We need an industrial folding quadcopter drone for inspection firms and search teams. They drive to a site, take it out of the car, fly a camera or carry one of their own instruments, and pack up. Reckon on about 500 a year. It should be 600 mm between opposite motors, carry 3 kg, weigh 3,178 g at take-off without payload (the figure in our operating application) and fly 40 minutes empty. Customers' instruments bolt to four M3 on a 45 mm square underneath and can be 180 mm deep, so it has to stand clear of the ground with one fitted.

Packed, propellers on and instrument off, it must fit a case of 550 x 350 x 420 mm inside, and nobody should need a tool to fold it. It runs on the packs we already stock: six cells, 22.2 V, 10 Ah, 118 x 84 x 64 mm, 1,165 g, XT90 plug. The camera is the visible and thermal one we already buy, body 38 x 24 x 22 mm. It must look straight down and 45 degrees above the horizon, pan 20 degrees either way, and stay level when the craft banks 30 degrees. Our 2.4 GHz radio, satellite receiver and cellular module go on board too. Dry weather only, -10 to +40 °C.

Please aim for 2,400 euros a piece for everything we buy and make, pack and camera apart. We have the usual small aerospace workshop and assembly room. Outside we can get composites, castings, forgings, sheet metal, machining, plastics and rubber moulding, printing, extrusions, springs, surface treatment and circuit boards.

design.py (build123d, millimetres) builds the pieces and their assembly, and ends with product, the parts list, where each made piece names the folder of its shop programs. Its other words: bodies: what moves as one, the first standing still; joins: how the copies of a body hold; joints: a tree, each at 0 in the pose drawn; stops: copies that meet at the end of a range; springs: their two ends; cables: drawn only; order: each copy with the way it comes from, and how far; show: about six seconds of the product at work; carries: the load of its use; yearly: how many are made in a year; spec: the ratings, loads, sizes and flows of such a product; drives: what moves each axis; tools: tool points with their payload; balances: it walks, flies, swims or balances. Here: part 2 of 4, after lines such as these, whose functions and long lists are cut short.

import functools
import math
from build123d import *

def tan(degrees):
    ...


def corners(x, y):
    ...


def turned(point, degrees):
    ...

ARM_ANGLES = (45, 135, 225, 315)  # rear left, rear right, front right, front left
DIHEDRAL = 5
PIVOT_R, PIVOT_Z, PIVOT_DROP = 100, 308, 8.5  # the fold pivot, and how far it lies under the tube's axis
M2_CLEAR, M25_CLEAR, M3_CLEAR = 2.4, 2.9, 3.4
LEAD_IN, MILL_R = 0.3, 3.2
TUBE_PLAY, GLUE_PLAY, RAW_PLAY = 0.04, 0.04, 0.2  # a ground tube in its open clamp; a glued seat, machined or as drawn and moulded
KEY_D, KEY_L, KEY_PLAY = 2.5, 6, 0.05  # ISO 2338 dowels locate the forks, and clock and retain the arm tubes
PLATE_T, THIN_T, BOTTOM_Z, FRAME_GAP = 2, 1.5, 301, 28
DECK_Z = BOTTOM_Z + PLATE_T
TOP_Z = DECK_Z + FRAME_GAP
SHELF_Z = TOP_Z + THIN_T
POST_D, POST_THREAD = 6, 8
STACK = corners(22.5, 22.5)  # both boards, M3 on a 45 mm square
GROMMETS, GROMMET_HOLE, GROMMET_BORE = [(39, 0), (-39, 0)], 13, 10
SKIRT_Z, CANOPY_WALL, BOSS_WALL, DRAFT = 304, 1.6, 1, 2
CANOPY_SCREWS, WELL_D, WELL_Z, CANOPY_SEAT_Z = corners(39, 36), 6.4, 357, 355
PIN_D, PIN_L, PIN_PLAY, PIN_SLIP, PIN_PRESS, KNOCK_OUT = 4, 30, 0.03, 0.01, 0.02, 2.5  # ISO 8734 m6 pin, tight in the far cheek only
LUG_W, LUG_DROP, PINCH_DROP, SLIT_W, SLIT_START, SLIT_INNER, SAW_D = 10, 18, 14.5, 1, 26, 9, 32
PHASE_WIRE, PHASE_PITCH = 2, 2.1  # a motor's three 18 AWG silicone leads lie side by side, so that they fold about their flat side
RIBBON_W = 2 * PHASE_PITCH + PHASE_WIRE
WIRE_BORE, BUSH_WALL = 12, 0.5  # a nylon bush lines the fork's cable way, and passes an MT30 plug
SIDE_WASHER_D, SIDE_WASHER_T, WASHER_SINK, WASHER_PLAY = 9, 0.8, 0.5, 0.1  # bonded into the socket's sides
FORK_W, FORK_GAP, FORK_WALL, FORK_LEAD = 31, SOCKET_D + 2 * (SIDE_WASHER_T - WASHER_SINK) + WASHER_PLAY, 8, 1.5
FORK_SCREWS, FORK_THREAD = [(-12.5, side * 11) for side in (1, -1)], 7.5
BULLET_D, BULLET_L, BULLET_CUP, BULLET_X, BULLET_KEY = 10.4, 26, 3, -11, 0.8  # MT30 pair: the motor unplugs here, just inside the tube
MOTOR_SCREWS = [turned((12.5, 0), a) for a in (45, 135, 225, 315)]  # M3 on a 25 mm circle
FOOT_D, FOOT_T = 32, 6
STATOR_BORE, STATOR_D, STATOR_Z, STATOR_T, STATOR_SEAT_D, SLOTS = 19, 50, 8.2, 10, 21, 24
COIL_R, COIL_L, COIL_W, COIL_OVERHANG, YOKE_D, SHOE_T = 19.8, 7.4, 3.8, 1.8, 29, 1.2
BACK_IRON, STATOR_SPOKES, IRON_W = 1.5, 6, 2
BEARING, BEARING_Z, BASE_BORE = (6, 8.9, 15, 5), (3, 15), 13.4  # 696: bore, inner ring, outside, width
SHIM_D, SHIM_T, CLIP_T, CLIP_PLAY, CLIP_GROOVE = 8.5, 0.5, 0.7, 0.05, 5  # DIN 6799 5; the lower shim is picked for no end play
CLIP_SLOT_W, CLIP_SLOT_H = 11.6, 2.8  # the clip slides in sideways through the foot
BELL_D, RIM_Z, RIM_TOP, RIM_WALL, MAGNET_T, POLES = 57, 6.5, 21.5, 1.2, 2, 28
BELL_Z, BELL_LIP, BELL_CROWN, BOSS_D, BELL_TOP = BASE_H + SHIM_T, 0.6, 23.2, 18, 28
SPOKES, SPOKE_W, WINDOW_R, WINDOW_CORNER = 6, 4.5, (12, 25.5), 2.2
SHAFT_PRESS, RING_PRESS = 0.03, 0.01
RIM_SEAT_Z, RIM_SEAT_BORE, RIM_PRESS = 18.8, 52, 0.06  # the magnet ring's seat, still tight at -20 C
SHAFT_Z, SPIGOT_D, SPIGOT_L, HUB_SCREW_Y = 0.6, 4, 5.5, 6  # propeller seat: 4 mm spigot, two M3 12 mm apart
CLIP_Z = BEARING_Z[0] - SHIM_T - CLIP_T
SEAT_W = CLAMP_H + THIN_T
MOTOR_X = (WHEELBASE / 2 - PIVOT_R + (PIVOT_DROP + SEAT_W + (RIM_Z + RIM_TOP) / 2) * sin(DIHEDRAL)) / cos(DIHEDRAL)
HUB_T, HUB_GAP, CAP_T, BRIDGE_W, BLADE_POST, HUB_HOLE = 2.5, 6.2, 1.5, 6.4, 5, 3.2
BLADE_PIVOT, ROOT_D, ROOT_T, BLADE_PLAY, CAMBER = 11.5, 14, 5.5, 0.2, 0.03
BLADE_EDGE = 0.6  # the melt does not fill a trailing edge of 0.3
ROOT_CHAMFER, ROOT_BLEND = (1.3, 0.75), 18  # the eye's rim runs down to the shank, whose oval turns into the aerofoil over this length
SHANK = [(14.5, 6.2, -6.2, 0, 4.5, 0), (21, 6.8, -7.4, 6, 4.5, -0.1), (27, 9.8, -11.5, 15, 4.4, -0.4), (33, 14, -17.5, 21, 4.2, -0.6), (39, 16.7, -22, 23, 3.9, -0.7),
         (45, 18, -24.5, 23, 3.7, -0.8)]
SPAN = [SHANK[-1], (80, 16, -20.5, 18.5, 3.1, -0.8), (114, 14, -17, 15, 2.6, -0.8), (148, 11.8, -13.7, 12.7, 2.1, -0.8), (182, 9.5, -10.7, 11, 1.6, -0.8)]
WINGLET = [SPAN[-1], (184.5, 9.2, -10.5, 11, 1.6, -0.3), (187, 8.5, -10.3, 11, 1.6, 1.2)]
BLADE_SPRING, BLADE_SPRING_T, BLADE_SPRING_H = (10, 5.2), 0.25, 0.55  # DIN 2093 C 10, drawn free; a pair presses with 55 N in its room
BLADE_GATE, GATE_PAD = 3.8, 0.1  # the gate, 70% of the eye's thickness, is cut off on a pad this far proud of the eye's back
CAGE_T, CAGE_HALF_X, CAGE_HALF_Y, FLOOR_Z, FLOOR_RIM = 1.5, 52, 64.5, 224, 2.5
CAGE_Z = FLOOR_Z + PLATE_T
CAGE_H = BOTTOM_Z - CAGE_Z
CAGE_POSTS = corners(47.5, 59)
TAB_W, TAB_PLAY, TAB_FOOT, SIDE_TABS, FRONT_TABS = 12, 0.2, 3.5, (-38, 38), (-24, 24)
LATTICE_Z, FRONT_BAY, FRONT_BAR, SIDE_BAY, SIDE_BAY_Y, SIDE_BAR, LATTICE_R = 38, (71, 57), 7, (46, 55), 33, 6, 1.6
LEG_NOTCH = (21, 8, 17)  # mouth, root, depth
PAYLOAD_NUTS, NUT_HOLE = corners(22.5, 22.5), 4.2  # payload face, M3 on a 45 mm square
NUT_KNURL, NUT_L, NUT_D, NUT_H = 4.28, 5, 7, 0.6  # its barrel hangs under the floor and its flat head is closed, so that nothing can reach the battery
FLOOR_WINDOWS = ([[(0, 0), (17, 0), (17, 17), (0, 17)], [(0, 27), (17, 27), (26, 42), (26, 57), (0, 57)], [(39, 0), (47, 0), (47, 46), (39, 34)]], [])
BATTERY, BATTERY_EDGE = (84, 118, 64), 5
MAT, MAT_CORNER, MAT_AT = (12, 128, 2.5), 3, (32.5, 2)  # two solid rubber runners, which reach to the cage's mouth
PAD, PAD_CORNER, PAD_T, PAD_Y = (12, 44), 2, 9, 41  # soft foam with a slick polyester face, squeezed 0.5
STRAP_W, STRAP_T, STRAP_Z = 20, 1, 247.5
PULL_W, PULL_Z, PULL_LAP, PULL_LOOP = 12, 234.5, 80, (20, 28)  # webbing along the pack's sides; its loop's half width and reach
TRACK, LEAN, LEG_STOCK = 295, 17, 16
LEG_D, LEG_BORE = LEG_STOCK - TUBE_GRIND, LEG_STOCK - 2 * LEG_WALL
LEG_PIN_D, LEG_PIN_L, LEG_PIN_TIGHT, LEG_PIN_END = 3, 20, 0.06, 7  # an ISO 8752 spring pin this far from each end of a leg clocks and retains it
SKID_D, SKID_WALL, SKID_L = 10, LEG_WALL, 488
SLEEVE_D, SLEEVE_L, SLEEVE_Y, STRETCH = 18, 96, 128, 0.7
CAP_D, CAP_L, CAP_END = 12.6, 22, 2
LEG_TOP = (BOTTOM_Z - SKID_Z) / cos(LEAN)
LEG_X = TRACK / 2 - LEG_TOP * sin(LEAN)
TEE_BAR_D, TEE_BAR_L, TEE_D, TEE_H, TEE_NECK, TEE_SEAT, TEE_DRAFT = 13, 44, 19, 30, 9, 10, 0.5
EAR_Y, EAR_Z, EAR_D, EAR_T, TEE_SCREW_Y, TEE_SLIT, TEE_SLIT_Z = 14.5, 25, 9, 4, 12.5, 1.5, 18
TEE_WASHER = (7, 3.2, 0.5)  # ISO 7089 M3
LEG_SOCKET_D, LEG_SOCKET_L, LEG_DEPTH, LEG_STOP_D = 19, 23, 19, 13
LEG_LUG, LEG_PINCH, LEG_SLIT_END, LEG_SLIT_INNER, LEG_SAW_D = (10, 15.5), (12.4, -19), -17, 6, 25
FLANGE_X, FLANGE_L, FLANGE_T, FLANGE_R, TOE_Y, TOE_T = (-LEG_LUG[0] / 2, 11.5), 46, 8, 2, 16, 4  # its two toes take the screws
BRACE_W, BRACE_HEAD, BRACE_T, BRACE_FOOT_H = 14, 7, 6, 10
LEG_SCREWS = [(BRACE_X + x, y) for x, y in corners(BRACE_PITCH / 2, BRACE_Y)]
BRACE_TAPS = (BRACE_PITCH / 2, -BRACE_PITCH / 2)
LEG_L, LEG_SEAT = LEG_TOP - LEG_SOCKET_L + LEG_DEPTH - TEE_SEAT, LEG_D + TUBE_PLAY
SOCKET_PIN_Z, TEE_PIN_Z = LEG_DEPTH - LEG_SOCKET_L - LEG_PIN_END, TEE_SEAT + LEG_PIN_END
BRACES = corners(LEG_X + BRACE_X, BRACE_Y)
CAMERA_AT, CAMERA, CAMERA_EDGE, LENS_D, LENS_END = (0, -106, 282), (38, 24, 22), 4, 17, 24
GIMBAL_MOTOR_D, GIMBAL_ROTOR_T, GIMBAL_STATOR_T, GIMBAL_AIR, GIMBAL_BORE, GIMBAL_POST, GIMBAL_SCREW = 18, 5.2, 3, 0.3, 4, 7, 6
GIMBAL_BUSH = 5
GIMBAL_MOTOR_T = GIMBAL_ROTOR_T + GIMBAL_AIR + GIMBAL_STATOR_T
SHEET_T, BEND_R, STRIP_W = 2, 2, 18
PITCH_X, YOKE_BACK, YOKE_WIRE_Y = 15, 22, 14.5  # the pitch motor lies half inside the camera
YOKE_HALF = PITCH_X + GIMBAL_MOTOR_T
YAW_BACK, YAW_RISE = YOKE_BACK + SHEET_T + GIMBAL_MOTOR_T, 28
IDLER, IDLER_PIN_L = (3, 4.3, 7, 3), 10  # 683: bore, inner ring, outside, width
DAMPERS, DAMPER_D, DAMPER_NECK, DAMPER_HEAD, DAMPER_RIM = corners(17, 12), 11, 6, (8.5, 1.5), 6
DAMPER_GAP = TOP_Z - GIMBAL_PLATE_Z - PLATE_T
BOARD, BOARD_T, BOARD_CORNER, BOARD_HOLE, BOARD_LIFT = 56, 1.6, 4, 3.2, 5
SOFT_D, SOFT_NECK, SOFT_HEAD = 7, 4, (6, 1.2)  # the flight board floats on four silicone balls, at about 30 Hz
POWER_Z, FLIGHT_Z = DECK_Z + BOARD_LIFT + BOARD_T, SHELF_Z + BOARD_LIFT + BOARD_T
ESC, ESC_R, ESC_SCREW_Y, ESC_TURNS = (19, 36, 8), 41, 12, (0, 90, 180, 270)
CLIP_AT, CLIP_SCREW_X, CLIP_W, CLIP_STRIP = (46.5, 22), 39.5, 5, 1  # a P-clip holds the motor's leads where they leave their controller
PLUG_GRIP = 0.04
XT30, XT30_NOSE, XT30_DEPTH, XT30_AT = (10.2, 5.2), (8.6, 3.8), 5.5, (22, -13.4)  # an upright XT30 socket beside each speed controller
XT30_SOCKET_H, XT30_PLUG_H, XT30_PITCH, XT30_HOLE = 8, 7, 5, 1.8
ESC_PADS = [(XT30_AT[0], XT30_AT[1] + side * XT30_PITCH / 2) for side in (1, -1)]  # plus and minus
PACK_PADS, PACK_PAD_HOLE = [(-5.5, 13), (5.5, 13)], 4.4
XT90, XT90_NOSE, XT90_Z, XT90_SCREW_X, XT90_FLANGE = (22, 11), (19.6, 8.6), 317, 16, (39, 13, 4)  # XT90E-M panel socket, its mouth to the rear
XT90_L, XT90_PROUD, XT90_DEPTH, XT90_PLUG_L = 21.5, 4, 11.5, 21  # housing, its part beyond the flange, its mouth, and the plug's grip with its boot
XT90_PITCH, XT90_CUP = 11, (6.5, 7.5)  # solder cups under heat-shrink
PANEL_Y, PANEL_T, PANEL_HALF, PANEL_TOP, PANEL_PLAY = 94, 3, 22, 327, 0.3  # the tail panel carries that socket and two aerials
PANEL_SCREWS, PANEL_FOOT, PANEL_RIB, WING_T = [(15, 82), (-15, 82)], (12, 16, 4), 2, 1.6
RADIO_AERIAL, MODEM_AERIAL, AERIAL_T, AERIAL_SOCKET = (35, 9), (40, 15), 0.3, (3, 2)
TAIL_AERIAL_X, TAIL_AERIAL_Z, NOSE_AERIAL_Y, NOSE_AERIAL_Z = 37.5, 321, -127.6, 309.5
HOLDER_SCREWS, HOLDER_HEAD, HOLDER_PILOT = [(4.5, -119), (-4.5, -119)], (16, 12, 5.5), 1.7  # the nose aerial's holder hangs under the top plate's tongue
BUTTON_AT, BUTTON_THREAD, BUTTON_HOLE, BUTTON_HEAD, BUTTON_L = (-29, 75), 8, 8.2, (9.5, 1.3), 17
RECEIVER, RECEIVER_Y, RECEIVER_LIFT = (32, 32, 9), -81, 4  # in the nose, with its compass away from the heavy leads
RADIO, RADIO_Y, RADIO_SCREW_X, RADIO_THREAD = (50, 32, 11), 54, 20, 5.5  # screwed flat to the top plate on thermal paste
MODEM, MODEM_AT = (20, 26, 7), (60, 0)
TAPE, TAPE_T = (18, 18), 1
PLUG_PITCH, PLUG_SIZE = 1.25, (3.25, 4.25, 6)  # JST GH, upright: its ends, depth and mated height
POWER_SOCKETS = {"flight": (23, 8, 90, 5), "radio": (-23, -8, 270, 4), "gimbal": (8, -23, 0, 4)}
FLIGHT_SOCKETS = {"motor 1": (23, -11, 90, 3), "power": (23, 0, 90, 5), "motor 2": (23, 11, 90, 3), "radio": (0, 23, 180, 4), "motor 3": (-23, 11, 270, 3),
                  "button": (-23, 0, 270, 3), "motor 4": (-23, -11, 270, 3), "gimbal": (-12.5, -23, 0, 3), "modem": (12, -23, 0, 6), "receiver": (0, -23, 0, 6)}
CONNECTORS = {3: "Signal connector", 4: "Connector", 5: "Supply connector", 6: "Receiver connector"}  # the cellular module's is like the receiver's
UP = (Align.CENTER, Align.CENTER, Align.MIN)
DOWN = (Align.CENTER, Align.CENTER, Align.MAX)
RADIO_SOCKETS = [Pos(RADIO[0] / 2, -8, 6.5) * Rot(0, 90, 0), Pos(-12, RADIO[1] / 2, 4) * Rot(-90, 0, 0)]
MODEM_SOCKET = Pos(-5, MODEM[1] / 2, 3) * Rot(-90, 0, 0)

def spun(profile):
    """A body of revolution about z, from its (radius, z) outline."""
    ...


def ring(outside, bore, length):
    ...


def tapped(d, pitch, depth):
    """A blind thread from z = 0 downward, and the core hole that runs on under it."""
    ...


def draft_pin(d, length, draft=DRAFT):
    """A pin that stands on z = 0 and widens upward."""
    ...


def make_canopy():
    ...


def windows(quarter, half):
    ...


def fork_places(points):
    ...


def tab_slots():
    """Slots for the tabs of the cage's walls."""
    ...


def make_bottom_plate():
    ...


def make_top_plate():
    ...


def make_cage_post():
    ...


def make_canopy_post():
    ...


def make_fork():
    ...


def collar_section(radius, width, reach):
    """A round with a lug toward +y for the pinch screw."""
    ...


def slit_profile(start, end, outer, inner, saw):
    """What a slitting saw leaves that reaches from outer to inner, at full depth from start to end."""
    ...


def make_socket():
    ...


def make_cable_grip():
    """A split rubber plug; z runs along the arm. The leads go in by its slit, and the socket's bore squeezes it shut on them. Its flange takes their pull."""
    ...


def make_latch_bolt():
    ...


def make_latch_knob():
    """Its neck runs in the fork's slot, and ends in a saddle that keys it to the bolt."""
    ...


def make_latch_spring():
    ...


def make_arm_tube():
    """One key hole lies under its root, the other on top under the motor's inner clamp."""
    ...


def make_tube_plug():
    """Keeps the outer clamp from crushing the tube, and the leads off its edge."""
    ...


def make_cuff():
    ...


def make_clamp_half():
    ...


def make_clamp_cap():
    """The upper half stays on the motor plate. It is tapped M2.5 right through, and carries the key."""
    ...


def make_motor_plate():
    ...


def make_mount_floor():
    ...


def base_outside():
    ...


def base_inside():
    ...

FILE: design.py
def make_motor_base():
    with BuildPart() as base:
        add(spun(base_outside() + base_inside()))
        Box(FOOT_D, CLIP_SLOT_W, CLIP_SLOT_H, align=(Align.MAX, Align.CENTER, Align.MIN), mode=Mode.SUBTRACT)
        with Locations(*MOTOR_SCREWS):
            Cylinder(3 / 2, FOOT_T, align=UP, mode=Mode.SUBTRACT)
    return base.part


def make_stator():
    with BuildPart() as stator:
        with BuildSketch(Plane.XY.offset(STATOR_Z)):
            Circle(STATOR_D / 2)
            Circle(STATOR_D / 2 - SHOE_T, mode=Mode.SUBTRACT)
            with PolarLocations(STATOR_D / 2, SLOTS, 180 / SLOTS):
                Rectangle(4, 1.4, mode=Mode.SUBTRACT)
            with PolarLocations((STATOR_D + YOKE_D) / 4 - 0.5, SLOTS):
                Rectangle((STATOR_D - YOKE_D) / 2, IRON_W)
            Circle(YOKE_D / 2)
            Circle(YOKE_D / 2 - BACK_IRON, mode=Mode.SUBTRACT)
            with PolarLocations(YOKE_D / 4, STATOR_SPOKES):
                Rectangle(YOKE_D / 2, IRON_W)
            Circle(STATOR_SEAT_D / 2)
            Circle(STATOR_BORE / 2, mode=Mode.SUBTRACT)
        extrude(amount=STATOR_T)
        with PolarLocations(COIL_R, SLOTS):
            with Locations((0, 0, STATOR_Z + STATOR_T / 2)):
                Box(COIL_L, COIL_W, STATOR_T + 2 * COIL_OVERHANG)
    return stator.part


def make_magnet_ring():
    inside = BELL_D / 2 - RIM_WALL
    with BuildPart() as rotor:
        with Locations((0, 0, RIM_Z)):
            add(ring(BELL_D, 2 * inside, RIM_TOP - RIM_Z))
        with PolarLocations(inside - MAGNET_T, POLES):
            with Locations((0, 0, STATOR_Z - 0.5)):
                Box(MAGNET_T + 0.2, 4.6, STATOR_T + 1, align=(Align.MIN, Align.CENTER, Align.MIN))
    return rotor.part


def bell_profile():
    spigot, rim, lip, boss = BELL_D / 2 - RIM_WALL + RIM_PRESS / 2, BELL_D / 2, RIM_TOP + BELL_LIP, BOSS_D / 2
    return [(spigot - LEAD_IN, RIM_SEAT_Z), (spigot, RIM_SEAT_Z + LEAD_IN), (spigot, RIM_TOP), (rim, RIM_TOP), (rim, lip - LEAD_IN), (rim - LEAD_IN, lip), (WINDOW_R[1] + 1, lip),
            (boss + 1, BELL_CROWN), (boss, BELL_CROWN + 1), (boss, BELL_TOP - LEAD_IN), (boss - LEAD_IN, BELL_TOP)]


def bell_windows():
    with BuildSketch() as openings:
        Circle(WINDOW_R[1])
        Circle(WINDOW_R[0], mode=Mode.SUBTRACT)
        with PolarLocations(BELL_D / 4, SPOKES, 180 / SPOKES):
            Rectangle(BELL_D / 2, SPOKE_W, mode=Mode.SUBTRACT)
        fillet(openings.vertices().filter_by(lambda v: abs(v.Y) > 0.01), WINDOW_CORNER)
    return openings.sketch


def make_bell():
    bore = BEARING[0] / 2
    with BuildPart() as bell:
        add(spun([(bore, BELL_Z), (RIM_SEAT_BORE / 2, BELL_Z), (RIM_SEAT_BORE / 2, RIM_SEAT_Z), *bell_profile(), (bore, BELL_TOP)]))
        extrude(bell_windows(), amount=BELL_TOP, dir=(0, 0, 1), mode=Mode.SUBTRACT)
        with Locations((HUB_SCREW_Y, 0), (-HUB_SCREW_Y, 0)):
            Cylinder(3 / 2, BELL_TOP, align=UP, mode=Mode.SUBTRACT)
    return bell.part


def shaft_profile():
    r, tight, tip, top = BEARING[0] / 2, (BEARING[0] + SHAFT_PRESS) / 2, (SPIGOT_D - 0.03) / 2, BELL_TOP + SPIGOT_L
    return [(r - LEAD_IN, SHAFT_Z), (r, SHAFT_Z + LEAD_IN), (r, BELL_Z), (tight, BELL_Z + 0.5), (tight, BELL_TOP - 1), (r - LEAD_IN, BELL_TOP - 0.2),
            (tip, BELL_TOP - 0.2), (tip, top - LEAD_IN), (tip - LEAD_IN, top)]


def make_motor_shaft():
    with BuildPart() as shaft:
        add(spun([(0, SHAFT_Z), *shaft_profile(), (0, BELL_TOP + SPIGOT_L)]))
        with Locations((0, 0, CLIP_Z)):
            add(ring(SHIM_D, CLIP_GROOVE, CLIP_T + CLIP_PLAY), mode=Mode.SUBTRACT)
    return shaft.part


# ---------------------------------------------------------------- Propeller
def hub_outline():
    big, small = BOSS_D / 2, ROOT_D / 2
    touch = math.degrees(math.acos((big - small) / BLADE_PIVOT))
    inner, outer = turned((big, 0), touch), turned((small, 0), touch)
    outer = (BLADE_PIVOT + outer[0], outer[1])
    with BuildSketch() as outline:
        with BuildLine():
            for s in (1, -1):
                ThreePointArc((-inner[0], s * inner[1]), (0, s * big), (inner[0], s * inner[1]))
                ThreePointArc((s * outer[0], outer[1]), (s * (BLADE_PIVOT + small), 0), (s * outer[0], -outer[1]))
            for a, b in zip(corners(*inner), corners(*outer)):
                Line(a, b)
        make_face()
    return outline.sketch


def hub_islands():
    """The bridge and the two posts on which the cap lies."""
    with BuildSketch() as islands:
        SlotOverall(BOSS_D - 0.4, BRIDGE_W, rotation=90)
        with Locations((BLADE_PIVOT, 0), (-BLADE_PIVOT, 0)):
            Circle(BLADE_POST / 2)
    return islands.sketch


def make_hub():
    with BuildPart() as hub:
        extrude(hub_outline(), amount=HUB_T, dir=(0, 0, 1))
        extrude(hub_islands(), amount=HUB_T + HUB_GAP, dir=(0, 0, 1))
        Cylinder(SPIGOT_D / 2, HUB_T + HUB_GAP, align=UP, mode=Mode.SUBTRACT)
        with Locations((0, HUB_SCREW_Y), (0, -HUB_SCREW_Y)):
            Cylinder(HUB_HOLE / 2, HUB_T + HUB_GAP, align=UP, mode=Mode.SUBTRACT)
        with Locations((BLADE_PIVOT, 0), (-BLADE_PIVOT, 0)):
            Cylinder(2.5 / 2, HUB_T + HUB_GAP, align=UP, mode=Mode.SUBTRACT)
    return hub.part


def make_hub_cap():
    with BuildPart() as cap:
        with BuildSketch():
            add(hub_outline())
            with Locations((0, HUB_SCREW_Y), (0, -HUB_SCREW_Y)):
                Circle(HUB_HOLE / 2, mode=Mode.SUBTRACT)
            with Locations((BLADE_PIVOT, 0), (-BLADE_PIVOT, 0)):
                Circle(M25_CLEAR / 2, mode=Mode.SUBTRACT)
        extrude(amount=CAP_T)
    return cap.part


def make_blade_spring():
    """A disc spring. Two of them, back to back, keep a folded blade where it is put."""
    rim, bore = (d / 2 for d in BLADE_SPRING)
    return spun([(rim, 0), (rim, BLADE_SPRING_T), (bore, BLADE_SPRING_H), (bore, BLADE_SPRING_H - BLADE_SPRING_T)])


def mean_line(row, f):
    """A point of a blade's camber line; f is 0 at the leading edge and 1 at the trailing edge."""
    radius, lead, trail, pitch, _, lift = row
    y = lead + (trail - lead) * f
    return Vector(radius - BLADE_PIVOT, y, lift + y * tan(pitch) + 4 * CAMBER * (lead - trail) * f * (1 - f) * min(pitch / 10, 1))


CHORD_SPOTS = [(k / 6) ** 2 for k in range(7)]
FULLNESS = (0, 0.46, 0.81, 0.99, 0.93, 0.62, 0)  # NACA four-digit thickness
ROOT_FULLNESS = (0, 0.5, 0.85, 0.99, 1, 0.95, 0.55)


def blade_skin(row, side):
    """The upper (1) or lower (-1) curve of a section, from its round nose back."""
    foil = min((row[0] - SHANK[0][0]) / ROOT_BLEND, 1)
    heights = [foil * (row[4] * k + BLADE_EDGE * f ** 2) + (1 - foil) * row[4] * oval for f, k, oval in zip(CHORD_SPOTS, FULLNESS, ROOT_FULLNESS)]
    points = [mean_line(row, f) + Vector(0, 0, side * height / 2) for f, height in zip(CHORD_SPOTS, heights)]
    return Edge.make_spline(points, parameters=list(range(len(points))))


def aerofoil(row):
    upper, lower = blade_skin(row, 1), blade_skin(row, -1)
    return Wire([upper, Edge.make_line(upper @ 1, lower @ 1), lower])


def blade_root():
    """The eye, drafted both ways from its middle."""
    r, bore, half, (run, drop) = ROOT_D / 2, (BLADE_POST + BLADE_PLAY) / 2, ROOT_T / 2, ROOT_CHAMFER
    upper = [(r - (half - drop) * tan(DRAFT), half - drop), (r - run, half), (bore, half)]
    return spun([*[(x, -z) for x, z in reversed(upper)], (r, 0), *upper])


def make_blade_ccw():
    with BuildPart() as blade:
        for rows in (SHANK, SPAN, WINGLET):
            add(Solid.make_loft([aerofoil(row) for row in rows]))
        add(blade_root())
        with BuildSketch(Plane.YZ.offset(-ROOT_D / 2 - GATE_PAD)):
            Circle(BLADE_GATE / 2)
        extrude(amount=ROOT_CHAMFER[0])
    return blade.part


def make_blade_cw():
    with BuildPart() as blade:
        add(make_blade_ccw())
        mirror(about=Plane.XZ, mode=Mode.REPLACE)
    return blade.part


# ---------------------------------------------------------------- Battery cage
def lattice(bay, bar):
    """Four triangular windows between crossed braces."""
    slope = math.degrees(math.atan2(bay[1], bay[0]))
    with BuildSketch() as openings:
        Rectangle(*bay)
        for angle in (slope, -slope):
            Rectangle(2 * sum(bay), bar, rotation=angle, mode=Mode.SUBTRACT)
        fillet(openings.vertices(), LATTICE_R)
    return openings.sketch


def cage_wall(length, tabs):
    """A wall that stands on y = 0, with tabs for the floor and the bottom plate, and a relief at each tab's root."""
    with BuildSketch() as wall:
        Rectangle(length, CAGE_H, align=(Align.CENTER, Align.MIN))
        with Locations(*[(x, -TAB_FOOT) for x in tabs]):
            Rectangle(TAB_W, TAB_FOOT + CAGE_H + PLATE_T - TAB_PLAY, align=(Align.CENTER, Align.MIN))
        with Locations(*[(x + side * (TAB_W / 2 + LATTICE_R), y) for x in tabs for side in (1, -1) for y in (0, CAGE_H)]):
            Circle(LATTICE_R, mode=Mode.SUBTRACT)
    return wall.sketch


def make_cage_front():
    with BuildPart() as plate:
        with BuildSketch():
            add(cage_wall(2 * CAGE_HALF_X, FRONT_TABS))
            with Locations((0, LATTICE_Z)):
                add(lattice(FRONT_BAY, FRONT_BAR), mode=Mode.SUBTRACT)
        extrude(amount=CAGE_T)
    return plate.part


def make_cage_side():
    mouth, root, depth = LEG_NOTCH
    with BuildPart() as plate:
        with BuildSketch() as side:
            add(cage_wall(2 * (CAGE_HALF_Y - CAGE_T - TAB_PLAY), SIDE_TABS))
            Polygon((-root / 2, CAGE_H - depth), (root / 2, CAGE_H - depth), (mouth / 2, CAGE_H), (-mouth / 2, CAGE_H), align=None, mode=Mode.SUBTRACT)
            fillet(side.vertices().filter_by_position(Axis.Y, CAGE_H - depth - 0.1, CAGE_H - depth + 0.1), 3)
            with Locations((SIDE_BAY_Y, LATTICE_Z), (-SIDE_BAY_Y, LATTICE_Z)):
                add(lattice(SIDE_BAY, SIDE_BAR), mode=Mode.SUBTRACT)
        extrude(amount=CAGE_T)
    return plate.part


def floor_blank():
    """The floor as it is cut, before the seats of the payload nuts."""
    with BuildSketch() as blank:
        RectangleRounded(2 * (CAGE_HALF_X + FLOOR_RIM), 2 * (CAGE_HALF_Y + FLOOR_RIM), 4)
        add(windows(*FLOOR_WINDOWS), mode=Mode.SUBTRACT)
        add(tab_slots(), mode=Mode.SUBTRACT)
        with Locations(*CAGE_POSTS):
            Circle(M3_CLEAR / 2, mode=Mode.SUBTRACT)
    return blank.sketch


def make_cage_floor():
    with BuildPart() as plate:
        extrude(floor_blank(), amount=PLATE_T, dir=(0, 0, 1))
        with Locations(*PAYLOAD_NUTS):
            Cylinder(NUT_HOLE / 2, PLATE_T, align=UP, mode=Mode.SUBTRACT)
    return plate.part


def make_battery_mat():
    with BuildPart() as mat:
        with BuildSketch():
            RectangleRounded(*MAT[:2], MAT_CORNER)
        extrude(amount=MAT[2])
    return mat.part


def make_battery_pad():
    with BuildPart() as pad:
        with BuildSketch():
            RectangleRounded(*PAD, PAD_CORNER)
        extrude(amount=PAD_T)
    return pad.part


def make_battery():
    with BuildPart() as pack:
        Box(*BATTERY, align=UP)
        fillet(pack.edges(), BATTERY_EDGE)
    return pack.part


def make_strap():
    """It goes through the side walls' rear windows, and round the walls' ends and the posts."""
    front, back = SIDE_BAY_Y + SIDE_BAY[0] / 2, CAGE_HALF_Y - CAGE_T - TAB_PLAY
    with BuildPart() as strap:
        with BuildSketch():
            with Locations((0, (front + back) / 2)):
                RectangleRounded(2 * (CAGE_HALF_X + STRAP_T), back - front + 2 * STRAP_T, STRAP_T)
                Rectangle(2 * CAGE_HALF_X, back - front, mode=Mode.SUBTRACT)
        extrude(amount=STRAP_W)
    return strap.part


def make_pull_loop():
    """The origin lies midway across the pack's rear face, at the webbing's lower edge."""
    side, (half, reach) = BATTERY[0] / 2, PULL_LOOP
    left = [(side, -PULL_LAP), (side, 2), (half, reach)]
    with BuildPart() as loop:
        with BuildSketch():
            with BuildLine():
                FilletPolyline(*left, *[(-x, y) for x, y in reversed(left)], radius=BATTERY_EDGE)
                offset(amount=STRAP_T, side=Side.RIGHT)
            make_face()
        extrude(amount=PULL_W, dir=(0, 0, 1))
    return loop.part


# ---------------------------------------------------------------- Landing gear
def leg_sleeve_outline():
    return collar_section(LEG_SOCKET_D / 2, *LEG_LUG)


def leg_flange_outline():
    with BuildSketch() as outline:
        with Locations((sum(FLANGE_X) / 2, 0)):
            RectangleRounded(FLANGE_X[1] - FLANGE_X[0], FLANGE_L, FLANGE_R)
        Circle(LEG_SOCKET_D / 2)
        fillet(outline.vertices().filter_by(lambda v: abs(v.X - FLANGE_X[0]) < 0.01 and abs(v.Y) < LEG_SOCKET_D / 2), MILL_R)
    return outline.sketch


def leg_slit():
    """In the plane of y (across) and z; the saw comes from behind."""
    return slit_profile(-LEG_SOCKET_L - 1, LEG_SLIT_END, LEG_LUG[1], LEG_SLIT_INNER, LEG_SAW_D)


def make_leg_socket():
    """z runs up the leg; the origin is where its axis meets the bottom plate."""
    level = Rot(0, LEAN, 0)
    mouth, stop, seat = -LEG_SOCKET_L, LEG_DEPTH - LEG_SOCKET_L, LEG_SEAT / 2
    with BuildPart() as socket:
        extrude(Plane.XY.offset(-FLANGE_T) * leg_flange_outline(), amount=2 * FLANGE_T, dir=(0, 0, 1))
        extrude(Plane.XY.offset(mouth) * leg_sleeve_outline(), amount=LEG_SOCKET_L - FLANGE_T, dir=(0, 0, 1))
        split(bisect_by=Plane(level), keep=Keep.BOTTOM)
        add(spun([(0, mouth), (seat + LEAD_IN, mouth), (seat, mouth + LEAD_IN), (seat, stop), (LEG_STOP_D / 2, stop), (LEG_STOP_D / 2, FLANGE_T), (0, FLANGE_T)]), mode=Mode.SUBTRACT)
        extrude(Plane((0, 0, 0), x_dir=(0, 0, 1), z_dir=(-1, 0, 0)) * leg_slit(), amount=SLIT_W / 2, both=True, mode=Mode.SUBTRACT)
        with Locations((0, *LEG_PINCH)):
            Cylinder(2.5 / 2, LEG_LUG[0], rotation=(0, 90, 0), mode=Mode.SUBTRACT)
            Cylinder(M25_CLEAR / 2, LEG_LUG[0], rotation=(0, 90, 0), align=UP, mode=Mode.SUBTRACT)
        with Locations((0, 0, SOCKET_PIN_Z)):
            Cylinder(LEG_PIN_D / 2, LEG_PIN_L, rotation=(0, 90, 0), mode=Mode.SUBTRACT)
        with Locations(*[level * Pos(0, side * (TOE_Y + FLANGE_T), -TOE_T) for side in (1, -1)]):
            Box(FLANGE_L, 2 * FLANGE_T, FLANGE_T, align=DOWN, mode=Mode.SUBTRACT)
        with Locations(*[level * Pos(x, y) for x, y in LEG_SCREWS]):
            Cylinder(M3_CLEAR / 2, TOE_T, align=DOWN, mode=Mode.SUBTRACT)
    return socket.part


def brace_profile():
    half = [(BRACE_W / 2, 0), (BRACE_W / 2, BRACE_FOOT_H), (BRACE_HEAD / 2, FRAME_GAP)]
    with BuildSketch() as side:
        Polygon(*half, *[(-x, z) for x, z in reversed(half)], align=None)
    return side.sketch


def make_leg_brace():
    """Spaces the centre plates, and shares a landing's moment between them. The leg socket's screws go into its foot."""
    with BuildPart() as brace:
        extrude(Plane.XZ * brace_profile(), amount=BRACE_T / 2, both=True)
        with Locations(Pos(0, 0, FRAME_GAP), *[Pos(x, 0) * Rot(180, 0, 0) for x in BRACE_TAPS]):
            add(tapped(3, 0.5, POST_THREAD), mode=Mode.SUBTRACT)
    return brace.part


def make_leg():
    with BuildPart() as tube:
        add(ring(LEG_D, LEG_BORE, LEG_L))
        with Locations((0, 0, LEG_PIN_END), (0, 0, LEG_L - LEG_PIN_END)):
            Cylinder(LEG_PIN_D / 2, LEG_PIN_L, rotation=(0, 90, 0), mode=Mode.SUBTRACT)
    return tube.part


def make_skid():
    return ring(SKID_D, SKID_D - 2 * SKID_WALL, SKID_L)


def tee_body():
    with BuildPart() as body:
        add(spun([(0, 0), (TEE_BAR_D / 2 - 0.3, 0), (TEE_D / 2, TEE_NECK), (TEE_D / 2, TEE_H), (0, TEE_H)]))
        Cylinder(TEE_BAR_D / 2, TEE_BAR_L, rotation=(90, 0, 0))
        with BuildSketch(Plane.YZ):
            with Locations((0, EAR_Z)):
                SlotCenterToCenter(2 * EAR_Y, EAR_D)
        extrude(amount=TEE_SLIT / 2 + EAR_T, both=True)
    return body.part


def tee_leg_core(seat):
    """The leg's seat, the hollow under it and the slit."""
    with BuildPart() as core:
        add(spun([(0, 6.5), (4.5, 6.5), (LEG_D / 2 - 1.5, TEE_SEAT), (seat / 2, TEE_SEAT), (LEG_SEAT / 2, TEE_H - 0.5), (LEG_SEAT / 2 + 0.4, TEE_H), (0, TEE_H)]))
        with BuildSketch(Plane.XZ):
            flare = (TEE_H - TEE_SLIT_Z) * tan(TEE_DRAFT)
            Polygon((-TEE_SLIT / 2, TEE_SLIT_Z), (TEE_SLIT / 2, TEE_SLIT_Z), (TEE_SLIT / 2 + flare, TEE_H), (-TEE_SLIT / 2 - flare, TEE_H), align=None)
        extrude(amount=EAR_Y + EAR_D / 2 + 1, both=True)
    return core.part


def tee_skid_core(length):
    return draft_pin(SKID_D + RAW_PLAY, length, TEE_DRAFT)


def tee_screw_holes():
    return [Pos(0, side * TEE_SCREW_Y, EAR_Z) * Rot(0, 90, 0) * Pos(0, 0, -TEE_D / 2) * Solid.make_cylinder(M3_CLEAR / 2, TEE_D) for side in (1, -1)]


def tee_moulding(seat):
    with BuildPart() as tee:
        add(tee_body())
        add(tee_leg_core(seat), mode=Mode.SUBTRACT)
        for angle in (90, -90):
            add(tee_skid_core(TEE_BAR_L / 2), rotation=(angle, 0, 0), mode=Mode.SUBTRACT)
        add(tee_screw_holes(), mode=Mode.SUBTRACT)
    return tee.part


def make_tee():
    """The pin holds the skid square; the ears' screws only take up the play, with 200 N each."""
    with BuildPart() as tee:
        add(tee_moulding(LEG_SEAT))
        with Locations((0, 0, TEE_PIN_Z)):
            Cylinder(LEG_PIN_D / 2, LEG_PIN_L, rotation=(0, 90, 0), mode=Mode.SUBTRACT)
    return tee.part


def make_sleeve():
    return ring(SLEEVE_D, SKID_D - STRETCH, SLEEVE_L)


def cap_outside():
    with BuildPart() as body:
        add(spun([(0, 0), (CAP_D / 2, 0), (CAP_D / 2 - 0.2, CAP_L), (0, CAP_L)]))
        fillet(body.edges().sort_by(Axis.Z)[-1], 2)
    return body.part


def cap_inside():
    r = (SKID_D - STRETCH) / 2
    return spun([(0, 0), (r + 0.5, 0), (r, 1), (r, CAP_L - CAP_END), (0, CAP_L - CAP_END)])


def make_skid_cap():
    with BuildPart() as cap:
        add(cap_outside())
        add(cap_inside(), mode=Mode.SUBTRACT)
    return cap.part


# ---------------------------------------------------------------- Gimbal
def gimbal_holes():
    """The face of a gimbal motor: its hollow shaft and two M2."""
    with BuildSketch() as holes:
        Circle(GIMBAL_BUSH / 2)
        with Locations((0, GIMBAL_SCREW), (0, -GIMBAL_SCREW)):
            Circle(M2_CLEAR / 2)
    return holes.sketch


def bent_strip(points, plane):
    """A strip whose inside follows the points, with the metal on their right."""
    with BuildPart() as strip:
        with BuildSketch(plane):
            with BuildLine():
                FilletPolyline(*points, radius=BEND_R)
                offset(amount=SHEET_T, side=Side.RIGHT)
            make_face()
        extrude(amount=STRIP_W / 2, both=True)
    return strip.part


def make_roll_yoke():
    r = STRIP_W / 2
    with BuildPart() as yoke:
        add(bent_strip([(YOKE_HALF, 0), (YOKE_HALF, YOKE_BACK), (-YOKE_HALF, YOKE_BACK), (-YOKE_HALF, 0)], Plane.XY))
        with BuildSketch(Plane.YZ.offset(YOKE_HALF), Plane.YZ.offset(-YOKE_HALF - SHEET_T)):
            Circle(r)
        extrude(amount=SHEET_T)
        extrude(Plane.YZ.offset(YOKE_HALF) * gimbal_holes(), amount=SHEET_T, dir=(1, 0, 0), mode=Mode.SUBTRACT)
        extrude(Plane.XZ.offset(-YOKE_BACK) * gimbal_holes(), amount=SHEET_T, dir=(0, 1, 0), mode=Mode.SUBTRACT)
        with BuildSketch(Plane.YZ.offset(-YOKE_HALF)):
            Circle((IDLER[2] - RING_PRESS) / 2)
        extrude(amount=-SHEET_T, mode=Mode.SUBTRACT)
        with Locations((YOKE_HALF, YOKE_WIRE_Y, 0)):
            Cylinder(GIMBAL_BUSH / 2, SHEET_T, rotation=(0, 90, 0), align=UP, mode=Mode.SUBTRACT)
    return yoke.part

def make_yaw_arm():
    r, back, top = STRIP_W / 2, Plane((0, YAW_BACK, 0), x_dir=(1, 0, 0), z_dir=(0, 1, 0)), Plane((0, 0, YAW_RISE), x_dir=(0, 1, 0), z_dir=(0, 0, 1))
    with BuildPart() as arm:
        add(bent_strip([(YAW_BACK, 0), (YAW_BACK, YAW_RISE), (0, YAW_RISE)], Plane.YZ))
        with BuildSketch(back, top):
            Circle(r)
        extrude(amount=SHEET_T)
        with BuildSketch(back, top):
            add(gimbal_holes())
        extrude(amount=SHEET_T, mode=Mode.SUBTRACT)
    return arm.part


def make_gimbal_plate():
    with BuildPart() as plate:
        with BuildSketch():
            RectangleRounded(2 * (DAMPERS[0][0] + DAMPER_RIM), 2 * (DAMPERS[0][1] + DAMPER_RIM), DAMPER_RIM)
            with Locations(*DAMPERS):
                Circle(DAMPER_NECK / 2, mode=Mode.SUBTRACT)
            add(gimbal_holes(), rotation=90, mode=Mode.SUBTRACT)
        extrude(amount=PLATE_T)
    return plate.part


def make_gimbal_rotor():
    """Its face lies on z = 0; the stator is above."""
    with BuildPart() as rotor:
        add(spun([(GIMBAL_BORE / 2, 0), (GIMBAL_MOTOR_D / 2, 0), (GIMBAL_MOTOR_D / 2, GIMBAL_ROTOR_T), (GIMBAL_POST / 2, GIMBAL_ROTOR_T), (GIMBAL_POST / 2, 1), (GIMBAL_BORE / 2, 1)]))
        with Locations((0, GIMBAL_SCREW), (0, -GIMBAL_SCREW)):
            Cylinder(2 / 2, 4, align=UP, mode=Mode.SUBTRACT)
    return rotor.part


def make_gimbal_stator():
    flange, journal = GIMBAL_ROTOR_T + GIMBAL_AIR, GIMBAL_POST / 2 - 0.02
    with BuildPart() as stator:
        add(spun([(GIMBAL_BORE / 2, 1), (journal, 1), (journal, flange), (GIMBAL_MOTOR_D / 2, flange), (GIMBAL_MOTOR_D / 2, GIMBAL_MOTOR_T), (GIMBAL_BORE / 2, GIMBAL_MOTOR_T)]))
        with Locations((0, GIMBAL_SCREW, flange), (0, -GIMBAL_SCREW, flange)):
            Cylinder(2 / 2, GIMBAL_STATOR_T, align=UP, mode=Mode.SUBTRACT)
    return stator.part


def make_camera():
    """Visible and thermal camera in one case. The pitch motor's rotor is built into its left side."""
    with BuildPart() as camera:
        Box(*CAMERA)
        fillet(camera.edges(), CAMERA_EDGE)
        add(spun([(0, 0), (LENS_D / 2, 0), (LENS_D / 2, LENS_END - 1), (LENS_D / 2 - 1, LENS_END), (6, LENS_END), (5, LENS_END - 2), (0, LENS_END - 1)]), rotation=(90, 0, 0))
        with Locations((-12.5, -CAMERA[1] / 2, 0)):
            Cylinder(2.5, 2, rotation=(90, 0, 0), mode=Mode.SUBTRACT)  # thermal window
        add(spun([(0, 0), (GIMBAL_MOTOR_D / 2, 0), (GIMBAL_MOTOR_D / 2, YOKE_HALF - 1), (IDLER[1] / 2, YOKE_HALF - 1), (IDLER[1] / 2, YOKE_HALF - 0.5),
                  (0, YOKE_HALF - 0.5)]), rotation=(0, -90, 0))
        with Locations(Pos(PITCH_X, 0, 0) * Rot(0, 90, 0)):
            Cylinder(GIMBAL_MOTOR_D / 2, GIMBAL_ROTOR_T, align=UP)
            with Locations((0, 0, 1)):
                Cylinder(GIMBAL_POST / 2, GIMBAL_ROTOR_T, align=UP, mode=Mode.SUBTRACT)
        with BuildSketch(Plane.YZ.offset(0.5 - YOKE_HALF)):
            Circle((IDLER[0] - PIN_PRESS) / 2)
        extrude(amount=IDLER_PIN_L - IDLER[3], mode=Mode.SUBTRACT)
    return camera.part


def damping_ball(across, neck, head, lower, gap, upper):
    """A hollow ball whose two necks are buttoned into plates of these thicknesses; z = 0 is the lower plate's underside."""
    neck, rim, thick, top = neck / 2, head[0] / 2, head[1], lower + gap + upper
    with BuildPart() as ball:
        with BuildSketch(Plane.XZ):
            with BuildLine():
                Polyline((rim, lower), (neck, lower), (neck, 0), (rim, 0), (neck, -thick), (neck / 2, -thick), (neck / 2, top + thick), (neck, top + thick),
                         (rim, top), (neck, top), (neck, top - upper), (rim, top - upper))
                ThreePointArc((rim, top - upper), (across / 2, lower + gap / 2), (rim, lower))
            make_face()
        revolve(axis=Axis.Z)
    return ball.part


def make_damper():
    return damping_ball(DAMPER_D, DAMPER_NECK, DAMPER_HEAD, PLATE_T, DAMPER_GAP, THIN_T)


def make_board_damper():
    return damping_ball(SOFT_D, SOFT_NECK, SOFT_HEAD, THIN_T, BOARD_LIFT, BOARD_T)


# ---------------------------------------------------------------- Electrics
def board_blank(hole):
    with BuildSketch() as blank:
        RectangleRounded(BOARD, BOARD, BOARD_CORNER)
        with Locations(*STACK):
            Circle(hole / 2, mode=Mode.SUBTRACT)
    return blank.sketch


def make_power_board():
    with BuildPart() as board:
        with BuildSketch():
            add(board_blank(BOARD_HOLE))
            with Locations(*PACK_PADS):
                Circle(PACK_PAD_HOLE / 2, mode=Mode.SUBTRACT)
            with Locations(*[turned(pad, angle) for angle in ESC_TURNS for pad in ESC_PADS]):
                Circle(XT30_HOLE / 2, mode=Mode.SUBTRACT)
        extrude(amount=BOARD_T)
    return board.part


def make_flight_board():
    with BuildPart() as board:
        extrude(board_blank(SOFT_NECK), amount=BOARD_T, dir=(0, 0, 1))
    return board.part


def case(size):
    """A bought module that stands on z = 0."""
    with BuildPart() as body:
        Box(*size, align=UP)
        fillet(body.edges().filter_by(Axis.Z), 2)
    return body.part


def keyed(width, depth, key):
    """A plug's nose, with two corners cut so that it fits one way only."""
    with BuildSketch() as nose:
        Rectangle(width, depth)
        chamfer(nose.vertices().group_by(Axis.X)[0], key)
    return nose.sketch


def make_esc():
    with BuildPart() as esc:
        add(case(ESC))
        with Locations((0, 0, ESC[2])):
            with GridLocations(4, 0, 4, 1):
                Box(2, ESC_SCREW_Y, 3, mode=Mode.SUBTRACT)
        with Locations((0, ESC_SCREW_Y), (0, -ESC_SCREW_Y)):
            Cylinder(M2_CLEAR / 2, ESC[2], align=UP, mode=Mode.SUBTRACT)
    return esc.part


def make_cable_clip():
    """A flat P-clip as its screw has shut it. The origin lies under the leads."""
    reach, high = CLIP_AT[0] - CLIP_SCREW_X, PHASE_WIRE + 2 * CLIP_STRIP
    with BuildPart() as clip:
        with BuildSketch(Plane.XZ):
            Rectangle(reach + CLIP_W / 2, 2 * CLIP_STRIP, align=(Align.MAX, Align.MIN))
            with Locations((0, high / 2)):
                SlotOverall(RIBBON_W + 2 * CLIP_STRIP, high)
                SlotOverall(RIBBON_W, PHASE_WIRE, mode=Mode.SUBTRACT)
        extrude(amount=CLIP_W / 2, both=True)
        with Locations((-reach, 0)):
            Cylinder(M2_CLEAR / 2, high, align=UP, mode=Mode.SUBTRACT)
    return clip.part


def make_feed_socket():
    with BuildPart() as socket:
        extrude(keyed(*XT30, 1.4), amount=XT30_SOCKET_H, dir=(0, 0, 1))
        extrude(Plane.XY.offset(XT30_SOCKET_H) * keyed(*XT30_NOSE, 1), amount=XT30_DEPTH, dir=(0, 0, -1), mode=Mode.SUBTRACT)
        with GridLocations(XT30_PITCH, 0, 2, 1):
            Cylinder(XT30_HOLE / 2 - 0.1, BOARD_T + 1, align=DOWN)
    return socket.part


def make_feed_plug():
    """Its two leads leave at the side, under a boot."""
    with BuildPart() as plug:
        extrude(keyed(*XT30, 1.4), amount=XT30_PLUG_H, dir=(0, 0, 1))
        extrude(keyed(XT30_NOSE[0] + PLUG_GRIP, XT30_NOSE[1] + PLUG_GRIP, 1), amount=XT30_DEPTH, dir=(0, 0, -1))
    return plug.part


def make_bullet_connector():
    """A mated pair of round three-pole plugs, with the flat that keys them."""
    with BuildPart() as pair:
        add(dowel(BULLET_D, BULLET_L))
        split(bisect_by=Plane.YZ.offset(BULLET_D / 2 - BULLET_KEY), keep=Keep.BOTTOM)
    return pair.part


def make_receiver():
    with BuildPart() as receiver:
        add(case((*RECEIVER[:2], RECEIVER[2] - 4)))
        Box(25, 25, RECEIVER[2], align=UP)  # ceramic patch aerial
    return receiver.part


def make_radio():
    with BuildPart() as radio:
        add(case(RADIO))
        with Locations((0, 0, RADIO[2])):
            with GridLocations(5, 0, 8, 1):
                Box(2.5, RADIO[1], 5, mode=Mode.SUBTRACT)
        with Locations((RADIO_SCREW_X, 0), (-RADIO_SCREW_X, 0)):
            Cylinder(2.5 / 2, RADIO_THREAD, align=UP, mode=Mode.SUBTRACT)
        with Locations(*RADIO_SOCKETS):
            Cylinder(AERIAL_SOCKET[0] / 2, AERIAL_SOCKET[1], align=UP)
    return radio.part


def make_modem():
    with BuildPart() as modem:
        add(case(MODEM))
        with Locations(MODEM_SOCKET):
            Cylinder(AERIAL_SOCKET[0] / 2, AERIAL_SOCKET[1], align=UP)
    return modem.part


def aerial(size):
    """A flexible dipole along x, with its adhesive back on z = 0. Its coax is soldered to its middle."""
    with BuildPart() as foil:
        Box(*size, AERIAL_T, align=UP)
    return foil.part


def make_aerial_holder():
    """Its head lies under the top plate, and its blade carries the nose aerial down past the gimbal's plate. The origin lies over the blade's face."""
    drop = TOP_Z - NOSE_AERIAL_Z
    with BuildPart() as holder:
        Box(*HOLDER_HEAD, align=(Align.CENTER, Align.MIN, Align.MAX))
        with BuildSketch(Plane.XZ):
            Rectangle(HOLDER_HEAD[0], drop, align=(Align.CENTER, Align.MAX))
            with Locations((0, -drop)):
                RectangleRounded(RADIO_AERIAL[0] + 2, RADIO_AERIAL[1] + 2, 1)
        extrude(amount=-WING_T)
        chamfer(holder.edges().filter_by(Axis.X).group_by(Axis.Z)[-1].sort_by(Axis.Y)[0], 2)
        with Locations(*[(x, y - NOSE_AERIAL_Y) for x, y in HOLDER_SCREWS]):
            Cylinder(HOLDER_PILOT / 2, HOLDER_HEAD[2], align=DOWN, mode=Mode.SUBTRACT)
    return holder.part


def make_tail_panel():
    """A wall for the battery's socket on two ribbed feet, with a wing at each side for an aerial. The origin lies on the deck, under the wall's inner face."""
    high, (foot_w, foot_l, foot_t), wing = PANEL_TOP - DECK_Z, PANEL_FOOT, (MODEM_AERIAL[1] + 1, MODEM_AERIAL[0] + 1)
    with BuildPart() as panel:
        Box(2 * PANEL_HALF, PANEL_T, high, align=(Align.CENTER, Align.MIN, Align.MIN))
        with BuildSketch(Plane.XZ):
            Rectangle(2 * TAIL_AERIAL_X, high, align=(Align.CENTER, Align.MIN))
            with Locations((TAIL_AERIAL_X, TAIL_AERIAL_Z - DECK_Z), (-TAIL_AERIAL_X, TAIL_AERIAL_Z - DECK_Z)):
                RectangleRounded(*wing, 1)
        extrude(amount=-WING_T)
        with Locations((PANEL_HALF - foot_w / 2, 0), (foot_w / 2 - PANEL_HALF, 0)):
            Box(foot_w, foot_l, foot_t, align=(Align.CENTER, Align.MAX, Align.MIN))
        with BuildSketch(Plane.YZ.offset(PANEL_HALF - PANEL_RIB), Plane.YZ.offset(-PANEL_HALF)):
            Polygon((0, foot_t), (0, high), (-foot_l, foot_t), align=None)
        extrude(amount=PANEL_RIB)
        with BuildSketch(Plane.XZ):
            with Locations((0, XT90_Z - DECK_Z)):
                RectangleRounded(XT90[0] + 2 * PANEL_PLAY, XT90[1] + 2 * PANEL_PLAY, 1.6)
                with GridLocations(2 * XT90_SCREW_X, 0, 2, 1):
                    Circle(M25_CLEAR / 2)
        extrude(amount=-PANEL_T, mode=Mode.SUBTRACT)
        with Locations(*[(x, y - PANEL_Y) for x, y in PANEL_SCREWS]):
            Cylinder(M3_CLEAR / 2, foot_t, align=UP, mode=Mode.SUBTRACT)
    return panel.part


@functools.cache
def make_connector(ways):
    """An upright socket with its latched plug."""
    ends, depth, high = PLUG_SIZE
    with BuildPart() as connector:
        Box(ends + ways * PLUG_PITCH, depth, depth, align=UP)
        Box(1.25 + ways * PLUG_PITCH, depth - 1.25, high, align=UP)
        with Locations((0, depth / 2 - 0.5, 0)):
            Box(2.5, 1, high - 0.5, align=UP)
    return connector.part


def tape_pad(thickness):
    with BuildPart() as tape:
        Box(*TAPE, thickness, align=UP)
    return tape.part


def make_xt90_socket():
    """Its flange's face lies on z = 0, and its mouth looks along z through the panel."""
    back = XT90_PROUD - XT90_L
    with BuildPart() as socket:
        with BuildSketch():
            SlotOverall(*XT90_FLANGE[:2])
            with GridLocations(2 * XT90_SCREW_X, 0, 2, 1):
                Circle(2.5 / 2, mode=Mode.SUBTRACT)
        extrude(amount=-XT90_FLANGE[2])
        with BuildSketch(Plane.XY.offset(back)):
            RectangleRounded(*XT90, 1.6)
        extrude(amount=XT90_L)
        with BuildSketch(Plane.XY.offset(XT90_PROUD)):
            add(keyed(*XT90_NOSE, 2.5))
        extrude(amount=-XT90_DEPTH, mode=Mode.SUBTRACT)
        with Locations((XT90_PITCH / 2, 0, back), (-XT90_PITCH / 2, 0, back)):
            Cylinder(XT90_CUP[0] / 2, XT90_CUP[1], align=DOWN)
    return socket.part


def make_xt90_plug():
    with BuildPart() as plug:
        with BuildSketch():
            RectangleRounded(*XT90, 1.6)
        extrude(amount=XT90_PLUG_L)
        extrude(keyed(XT90_NOSE[0] + PLUG_GRIP, XT90_NOSE[1] + PLUG_GRIP, 2.5), amount=XT90_DEPTH, dir=(0, 0, -1))
    return plug.part


def make_button():
    """The panel's outer face lies on z = 0. The plunger lies under the rim of the flat head."""
    neck, rim, high, body = BUTTON_THREAD / 2, BUTTON_HEAD[0] / 2, BUTTON_HEAD[1], 5 - BUTTON_L
    with BuildPart() as button:
        add(spun([(0, body), (neck, body), (neck, 0), (rim, 0), (neck, high), (3, high), (3, high - 0.3), (0, high - 0.3)]))
        with Locations((0, 0, -BUTTON_L)):
            Box(5, 0.6, BUTTON_L + body, align=UP)
    return button.part


def make_button_nut():
    with BuildPart() as nut:
        with BuildSketch():
            RegularPolygon(5, 6, major_radius=False)
            Circle(BUTTON_THREAD / 2, mode=Mode.SUBTRACT)
        extrude(amount=2)
    return nut.part


def make_grommet():
    r, bore = GROMMET_HOLE / 2, GROMMET_BORE / 2
    return spun([(bore, -1.5), (r + 1.5, -1.5), (r + 1.5, 0), (r, 0), (r, THIN_T), (r + 1.5, THIN_T), (r + 1.5, THIN_T + 1.5), (bore, THIN_T + 1.5)])


# ---------------------------------------------------------------- Standard parts
HEADS = {("ISO7380", 3): (5.7, 1.65, 2), ("ISO7380", 2.5): (4.7, 1.4, 1.5), ("ISO4762", 3): (5.5, 3, 2.5), ("ISO4762", 2.5): (4.5, 2.5, 2), ("ISO7045", 2): (4, 1.6, 1.2),
         ("TAPPING", 2.2): (4.2, 1.8, 1.2)}  # across, high, key


@functools.cache
def screw(name):
    standard, size = name.split()
    d, length = map(float, size.lstrip("M").split("x"))
    across, high, key = HEADS[standard, d]
    r, tip = across / 2, 0.12 * d
    crown = [(r, 0.9 * high), (0.9 * r, high)] if standard == "ISO4762" else [(r, 0.15 * high), (0.9 * r, 0.42 * high), (0.7 * r, 0.76 * high), (0.45 * r, high)]
    with BuildPart() as body:
        add(spun([(0, -length), (d / 2 - tip, -length), (d / 2, tip - length), (d / 2, 0), (r, 0), *crown, (0, high)]))
        with BuildSketch(Plane.XY.offset(high)):
            RegularPolygon(key / 2, 6, major_radius=False)
        extrude(amount=-0.55 * high, mode=Mode.SUBTRACT)
    return body.part


def lock_nut(d, flats, hexagon, high):
    with BuildPart() as nut:
        with BuildSketch():
            RegularPolygon(flats / 2, 6, major_radius=False)
        extrude(amount=hexagon)
        add(spun([(0, hexagon), (0.47 * flats, hexagon), (0.4 * flats, high), (0, high)]))
        Cylinder(d / 2, high, align=UP, mode=Mode.SUBTRACT)
    return nut.part


def dowel(d, length):
    return spun([(0, 0), (0.4 * d, 0), (d / 2, 0.1 * d), (d / 2, length - 0.1 * d), (0.4 * d, length), (0, length)])


def make_spring_pin():
    r, half = (LEG_PIN_D + LEG_PIN_TIGHT) / 2, LEG_PIN_L / 2
    with BuildPart() as pin:
        add(spun([(0.6 * r, -half), (0.85 * r, -half), (r, 0.5 - half), (r, half - 0.5), (0.85 * r, half), (0.6 * r, half)]))
        Box(LEG_PIN_D, 0.3, LEG_PIN_L, align=(Align.MIN, Align.CENTER, Align.CENTER), mode=Mode.SUBTRACT)
    return pin.part


def make_circlip():
    with BuildPart() as clip:
        with BuildSketch():
            Circle(11 / 2)
            Circle(CLIP_GROOVE / 2, mode=Mode.SUBTRACT)
            Rectangle(11, 4.1, align=(Align.MIN, Align.CENTER), mode=Mode.SUBTRACT)
        extrude(amount=CLIP_T)
    return clip.part


def make_payload_nut():
    barrel, knurl = NUT_HOLE / 2 - 0.01, NUT_KNURL / 2
    return spun([(1.5, -NUT_L), (barrel, -NUT_L), (barrel, -PLATE_T), (knurl, -PLATE_T), (knurl, 0), (NUT_D / 2, 0), (NUT_D / 2 - NUT_H, NUT_H), (0, NUT_H), (0, -0.2), (1.5, -0.2)])


def bush(hole, length):
    return ring(hole - GLUE_PLAY, hole - 2 * BUSH_WALL, length)


def inner_ring(size):
    return ring(size[1], size[0], size[3])


def outer_ring(size):
    return ring(size[2], size[1] + 0.04, size[3])


# ---------------------------------------------------------------- Where the groups stand
FLIP = Rot(180, 0, 0)
HINGES = [Rot(0, 0, angle) * Pos(PIVOT_R, 0, PIVOT_Z) for angle in ARM_ANGLES]
ARMS = [hinge * Rot(0, -DIHEDRAL, 0) * Pos(0, 0, PIVOT_DROP) for hinge in HINGES]
MOUNTS = [arm * Pos(MOTOR_X, 0, 0) for arm in ARMS]
MOTORS = [mount * Pos(0, 0, SEAT_W) for mount in MOUNTS]
HUBS = [motor * Rot(0, 0, 90) * Pos(0, 0, BELL_TOP) for motor in MOTORS]
BLADES = [[hub * Rot(0, 0, angle) * Pos(BLADE_PIVOT, 0, HUB_T + ROOT_T / 2) for angle in (0, 180)] for hub in HUBS]
LEG_ROOTS = [Rot(0, 0, angle) * Pos(LEG_X, 0, BOTTOM_Z) for angle in (0, 180)]
LEG_TOPS = [root * Rot(0, -LEAN, 0) for root in LEG_ROOTS]
TEES = [top * Pos(0, 0, -LEG_TOP) for top in LEG_TOPS]
SKID_ENDS = [tee * Rot(angle, 0, 0) for tee in TEES for angle in (-90, 90)]
GIMBAL = Pos(*CAMERA_AT)
YAW_MOTOR = GIMBAL * Pos(0, 0, YAW_RISE + SHEET_T) * Rot(0, 0, 90)
ROLL_MOTOR = GIMBAL * Pos(0, YOKE_BACK + SHEET_T, 0) * Rot(-90, 0, 0)
PITCH_MOTOR = GIMBAL * Pos(PITCH_X, 0, 0) * Rot(0, 90, 0) * Rot(0, 0, 90)
BATTERY_Z = CAGE_Z + MAT[2]
CAP_Z = HUB_T + HUB_GAP + CAP_T
BAYS = [Rot(0, 0, angle) for angle in ESC_TURNS]
FEEDS = [bay * Pos(*XT30_AT, POWER_Z) * Rot(0, 0, 90) for bay in BAYS]
INLET = Pos(0, PANEL_Y, XT90_Z) * Rot(-90, 0, 0)
NOSE_AERIAL = Pos(0, NOSE_AERIAL_Y, NOSE_AERIAL_Z) * Rot(90, 0, 0)
TAIL_AERIALS = [Pos(side * TAIL_AERIAL_X, PANEL_Y, TAIL_AERIAL_Z) * Rot(90, 0, 0) * Rot(0, 0, 90) for side in (-1, 1)]  # the radio's, the cellular module's
RADIO_PLACE, MODEM_PLACE = Pos(0, RADIO_Y, SHELF_Z), Pos(*MODEM_AT, SHELF_Z + TAPE_T)
SOCKET_PLACES = {count: [Pos(x, y, z) * Rot(0, 0, angle) for z, sockets in ((POWER_Z, POWER_SOCKETS), (FLIGHT_Z, FLIGHT_SOCKETS)) for x, y, angle, ways in sockets.values() if ways == count]
                 for count in CONNECTORS}


def spot(place, x=0, y=0, z=0):
    return [round(v, 3) for v in (place * Pos(x, y, z)).position]


def way(place, x=0, y=0, z=1):
    return [round(v, 5) for v in ((place * Pos(x, y, z)).position - place.position).normalized()]


def copies(piece, count, group=0):
    """The names of a piece's copies in one group (an arm, a leg), where each group has count of them."""
    return [f"{piece}-{group * count + k + 1}" for k in range(count)]


if __name__ == "__main__":
    button_m3x8 = screw("ISO7380 M3x8")
    m3_nut, key = lock_nut(3, 5.5, 2.4, 4), dowel(KEY_D, KEY_L)
    leg_brace, cage_post, canopy_post, fork, socket = make_leg_brace(), make_cage_post(), make_canopy_post(), make_fork(), make_socket()
    latch_bolt, latch_knob, latch_spring = make_latch_bolt(), make_latch_knob(), make_latch_spring()
    fork_bush, gimbal_bush, cable_grip, cuff = bush(WIRE_BORE, FORK_WALL), bush(GIMBAL_BUSH, SHEET_T), make_cable_grip(), make_cuff()
    pivot_pin, side_washer, bullet = dowel(PIN_D, PIN_L), ring(SIDE_WASHER_D, 4.3, SIDE_WASHER_T), make_bullet_connector()
    arm_tube, tube_plug, motor_plate, mount_floor = make_arm_tube(), make_tube_plug(), make_motor_plate(), make_mount_floor()
    clamp_half, clamp_cap = make_clamp_half(), make_clamp_cap()
    motor_base, stator, magnet_ring, bell, motor_shaft = make_motor_base(), make_stator(), make_magnet_ring(), make_bell(), make_motor_shaft()
    bearing_inner, bearing_outer, shim, circlip = inner_ring(BEARING), outer_ring(BEARING), ring(SHIM_D, BEARING[0] + 0.1, SHIM_T), make_circlip()
    hub, hub_cap, blade_ccw, blade_cw, blade_spring = make_hub(), make_hub_cap(), make_blade_ccw(), make_blade_cw(), make_blade_spring()
    cage_side, battery_mat, battery_pad, payload_nut = make_cage_side(), make_battery_mat(), make_battery_pad(), make_payload_nut()
    leg_socket, leg, tee, skid, sleeve, skid_cap = make_leg_socket(), make_leg(), make_tee(), make_skid(), make_sleeve(), make_skid_cap()
    leg_pin, tee_washer, tee_face = make_spring_pin(), ring(*TEE_WASHER), TEE_SLIT / 2 + EAR_T
    gimbal_rotor, gimbal_stator, damper = make_gimbal_rotor(), make_gimbal_stator(), make_damper()
    esc, cable_clip, feed_socket, feed_plug, radio_aerial = make_esc(), make_cable_clip(), make_feed_socket(), make_feed_plug(), aerial(RADIO_AERIAL)
    thermal_tape, grommet, board_spacer, board_damper = tape_pad(TAPE_T), make_grommet(), ring(6, 3.2, BOARD_LIFT), make_board_damper()
    gimbal_faces = [motor * Pos(0, 0, GIMBAL_MOTOR_T + SHEET_T) for motor in (PITCH_MOTOR, ROLL_MOTOR, YAW_MOTOR)] + [motor * Pos(0, 0, -SHEET_T) * FLIP for motor in (ROLL_MOTOR, YAW_MOTOR)]
    side_pad_z, side_pad_x = CAGE_Z + LATTICE_Z - 8, CAGE_HALF_X - CAGE_T

    assembly = Compound(children=[
        Pos(0, 0, BOTTOM_Z) * make_bottom_plate(),  # Bottom plate-1
        Pos(0, 0, TOP_Z) * make_top_plate(),  # Top plate-1
        Location() * make_canopy(),  # Canopy-1
        *[Pos(x, y, DECK_Z) * leg_brace for x, y in BRACES],  # Leg brace
        *[Pos(x, y, SHELF_Z) * canopy_post for x, y in CANOPY_SCREWS],  # Canopy post
        *[Pos(x, y, BOTTOM_Z) * FLIP * button_m3x8 for x, y in fork_places(FORK_SCREWS)],  # Bottom screw
        *[Pos(x, y, SHELF_Z) * button_m3x8 for x, y in fork_places(FORK_SCREWS) + BRACES],  # Top screw
        *[Pos(x, y, TOP_Z) * FLIP * button_m3x8 for x, y in CANOPY_SCREWS],  # Post screw
        *[Pos(x, y, WELL_Z) * button_m3x8 for x, y in CANOPY_SCREWS],  # Canopy screw

        *[hinge * fork for hinge in HINGES],  # Hinge fork
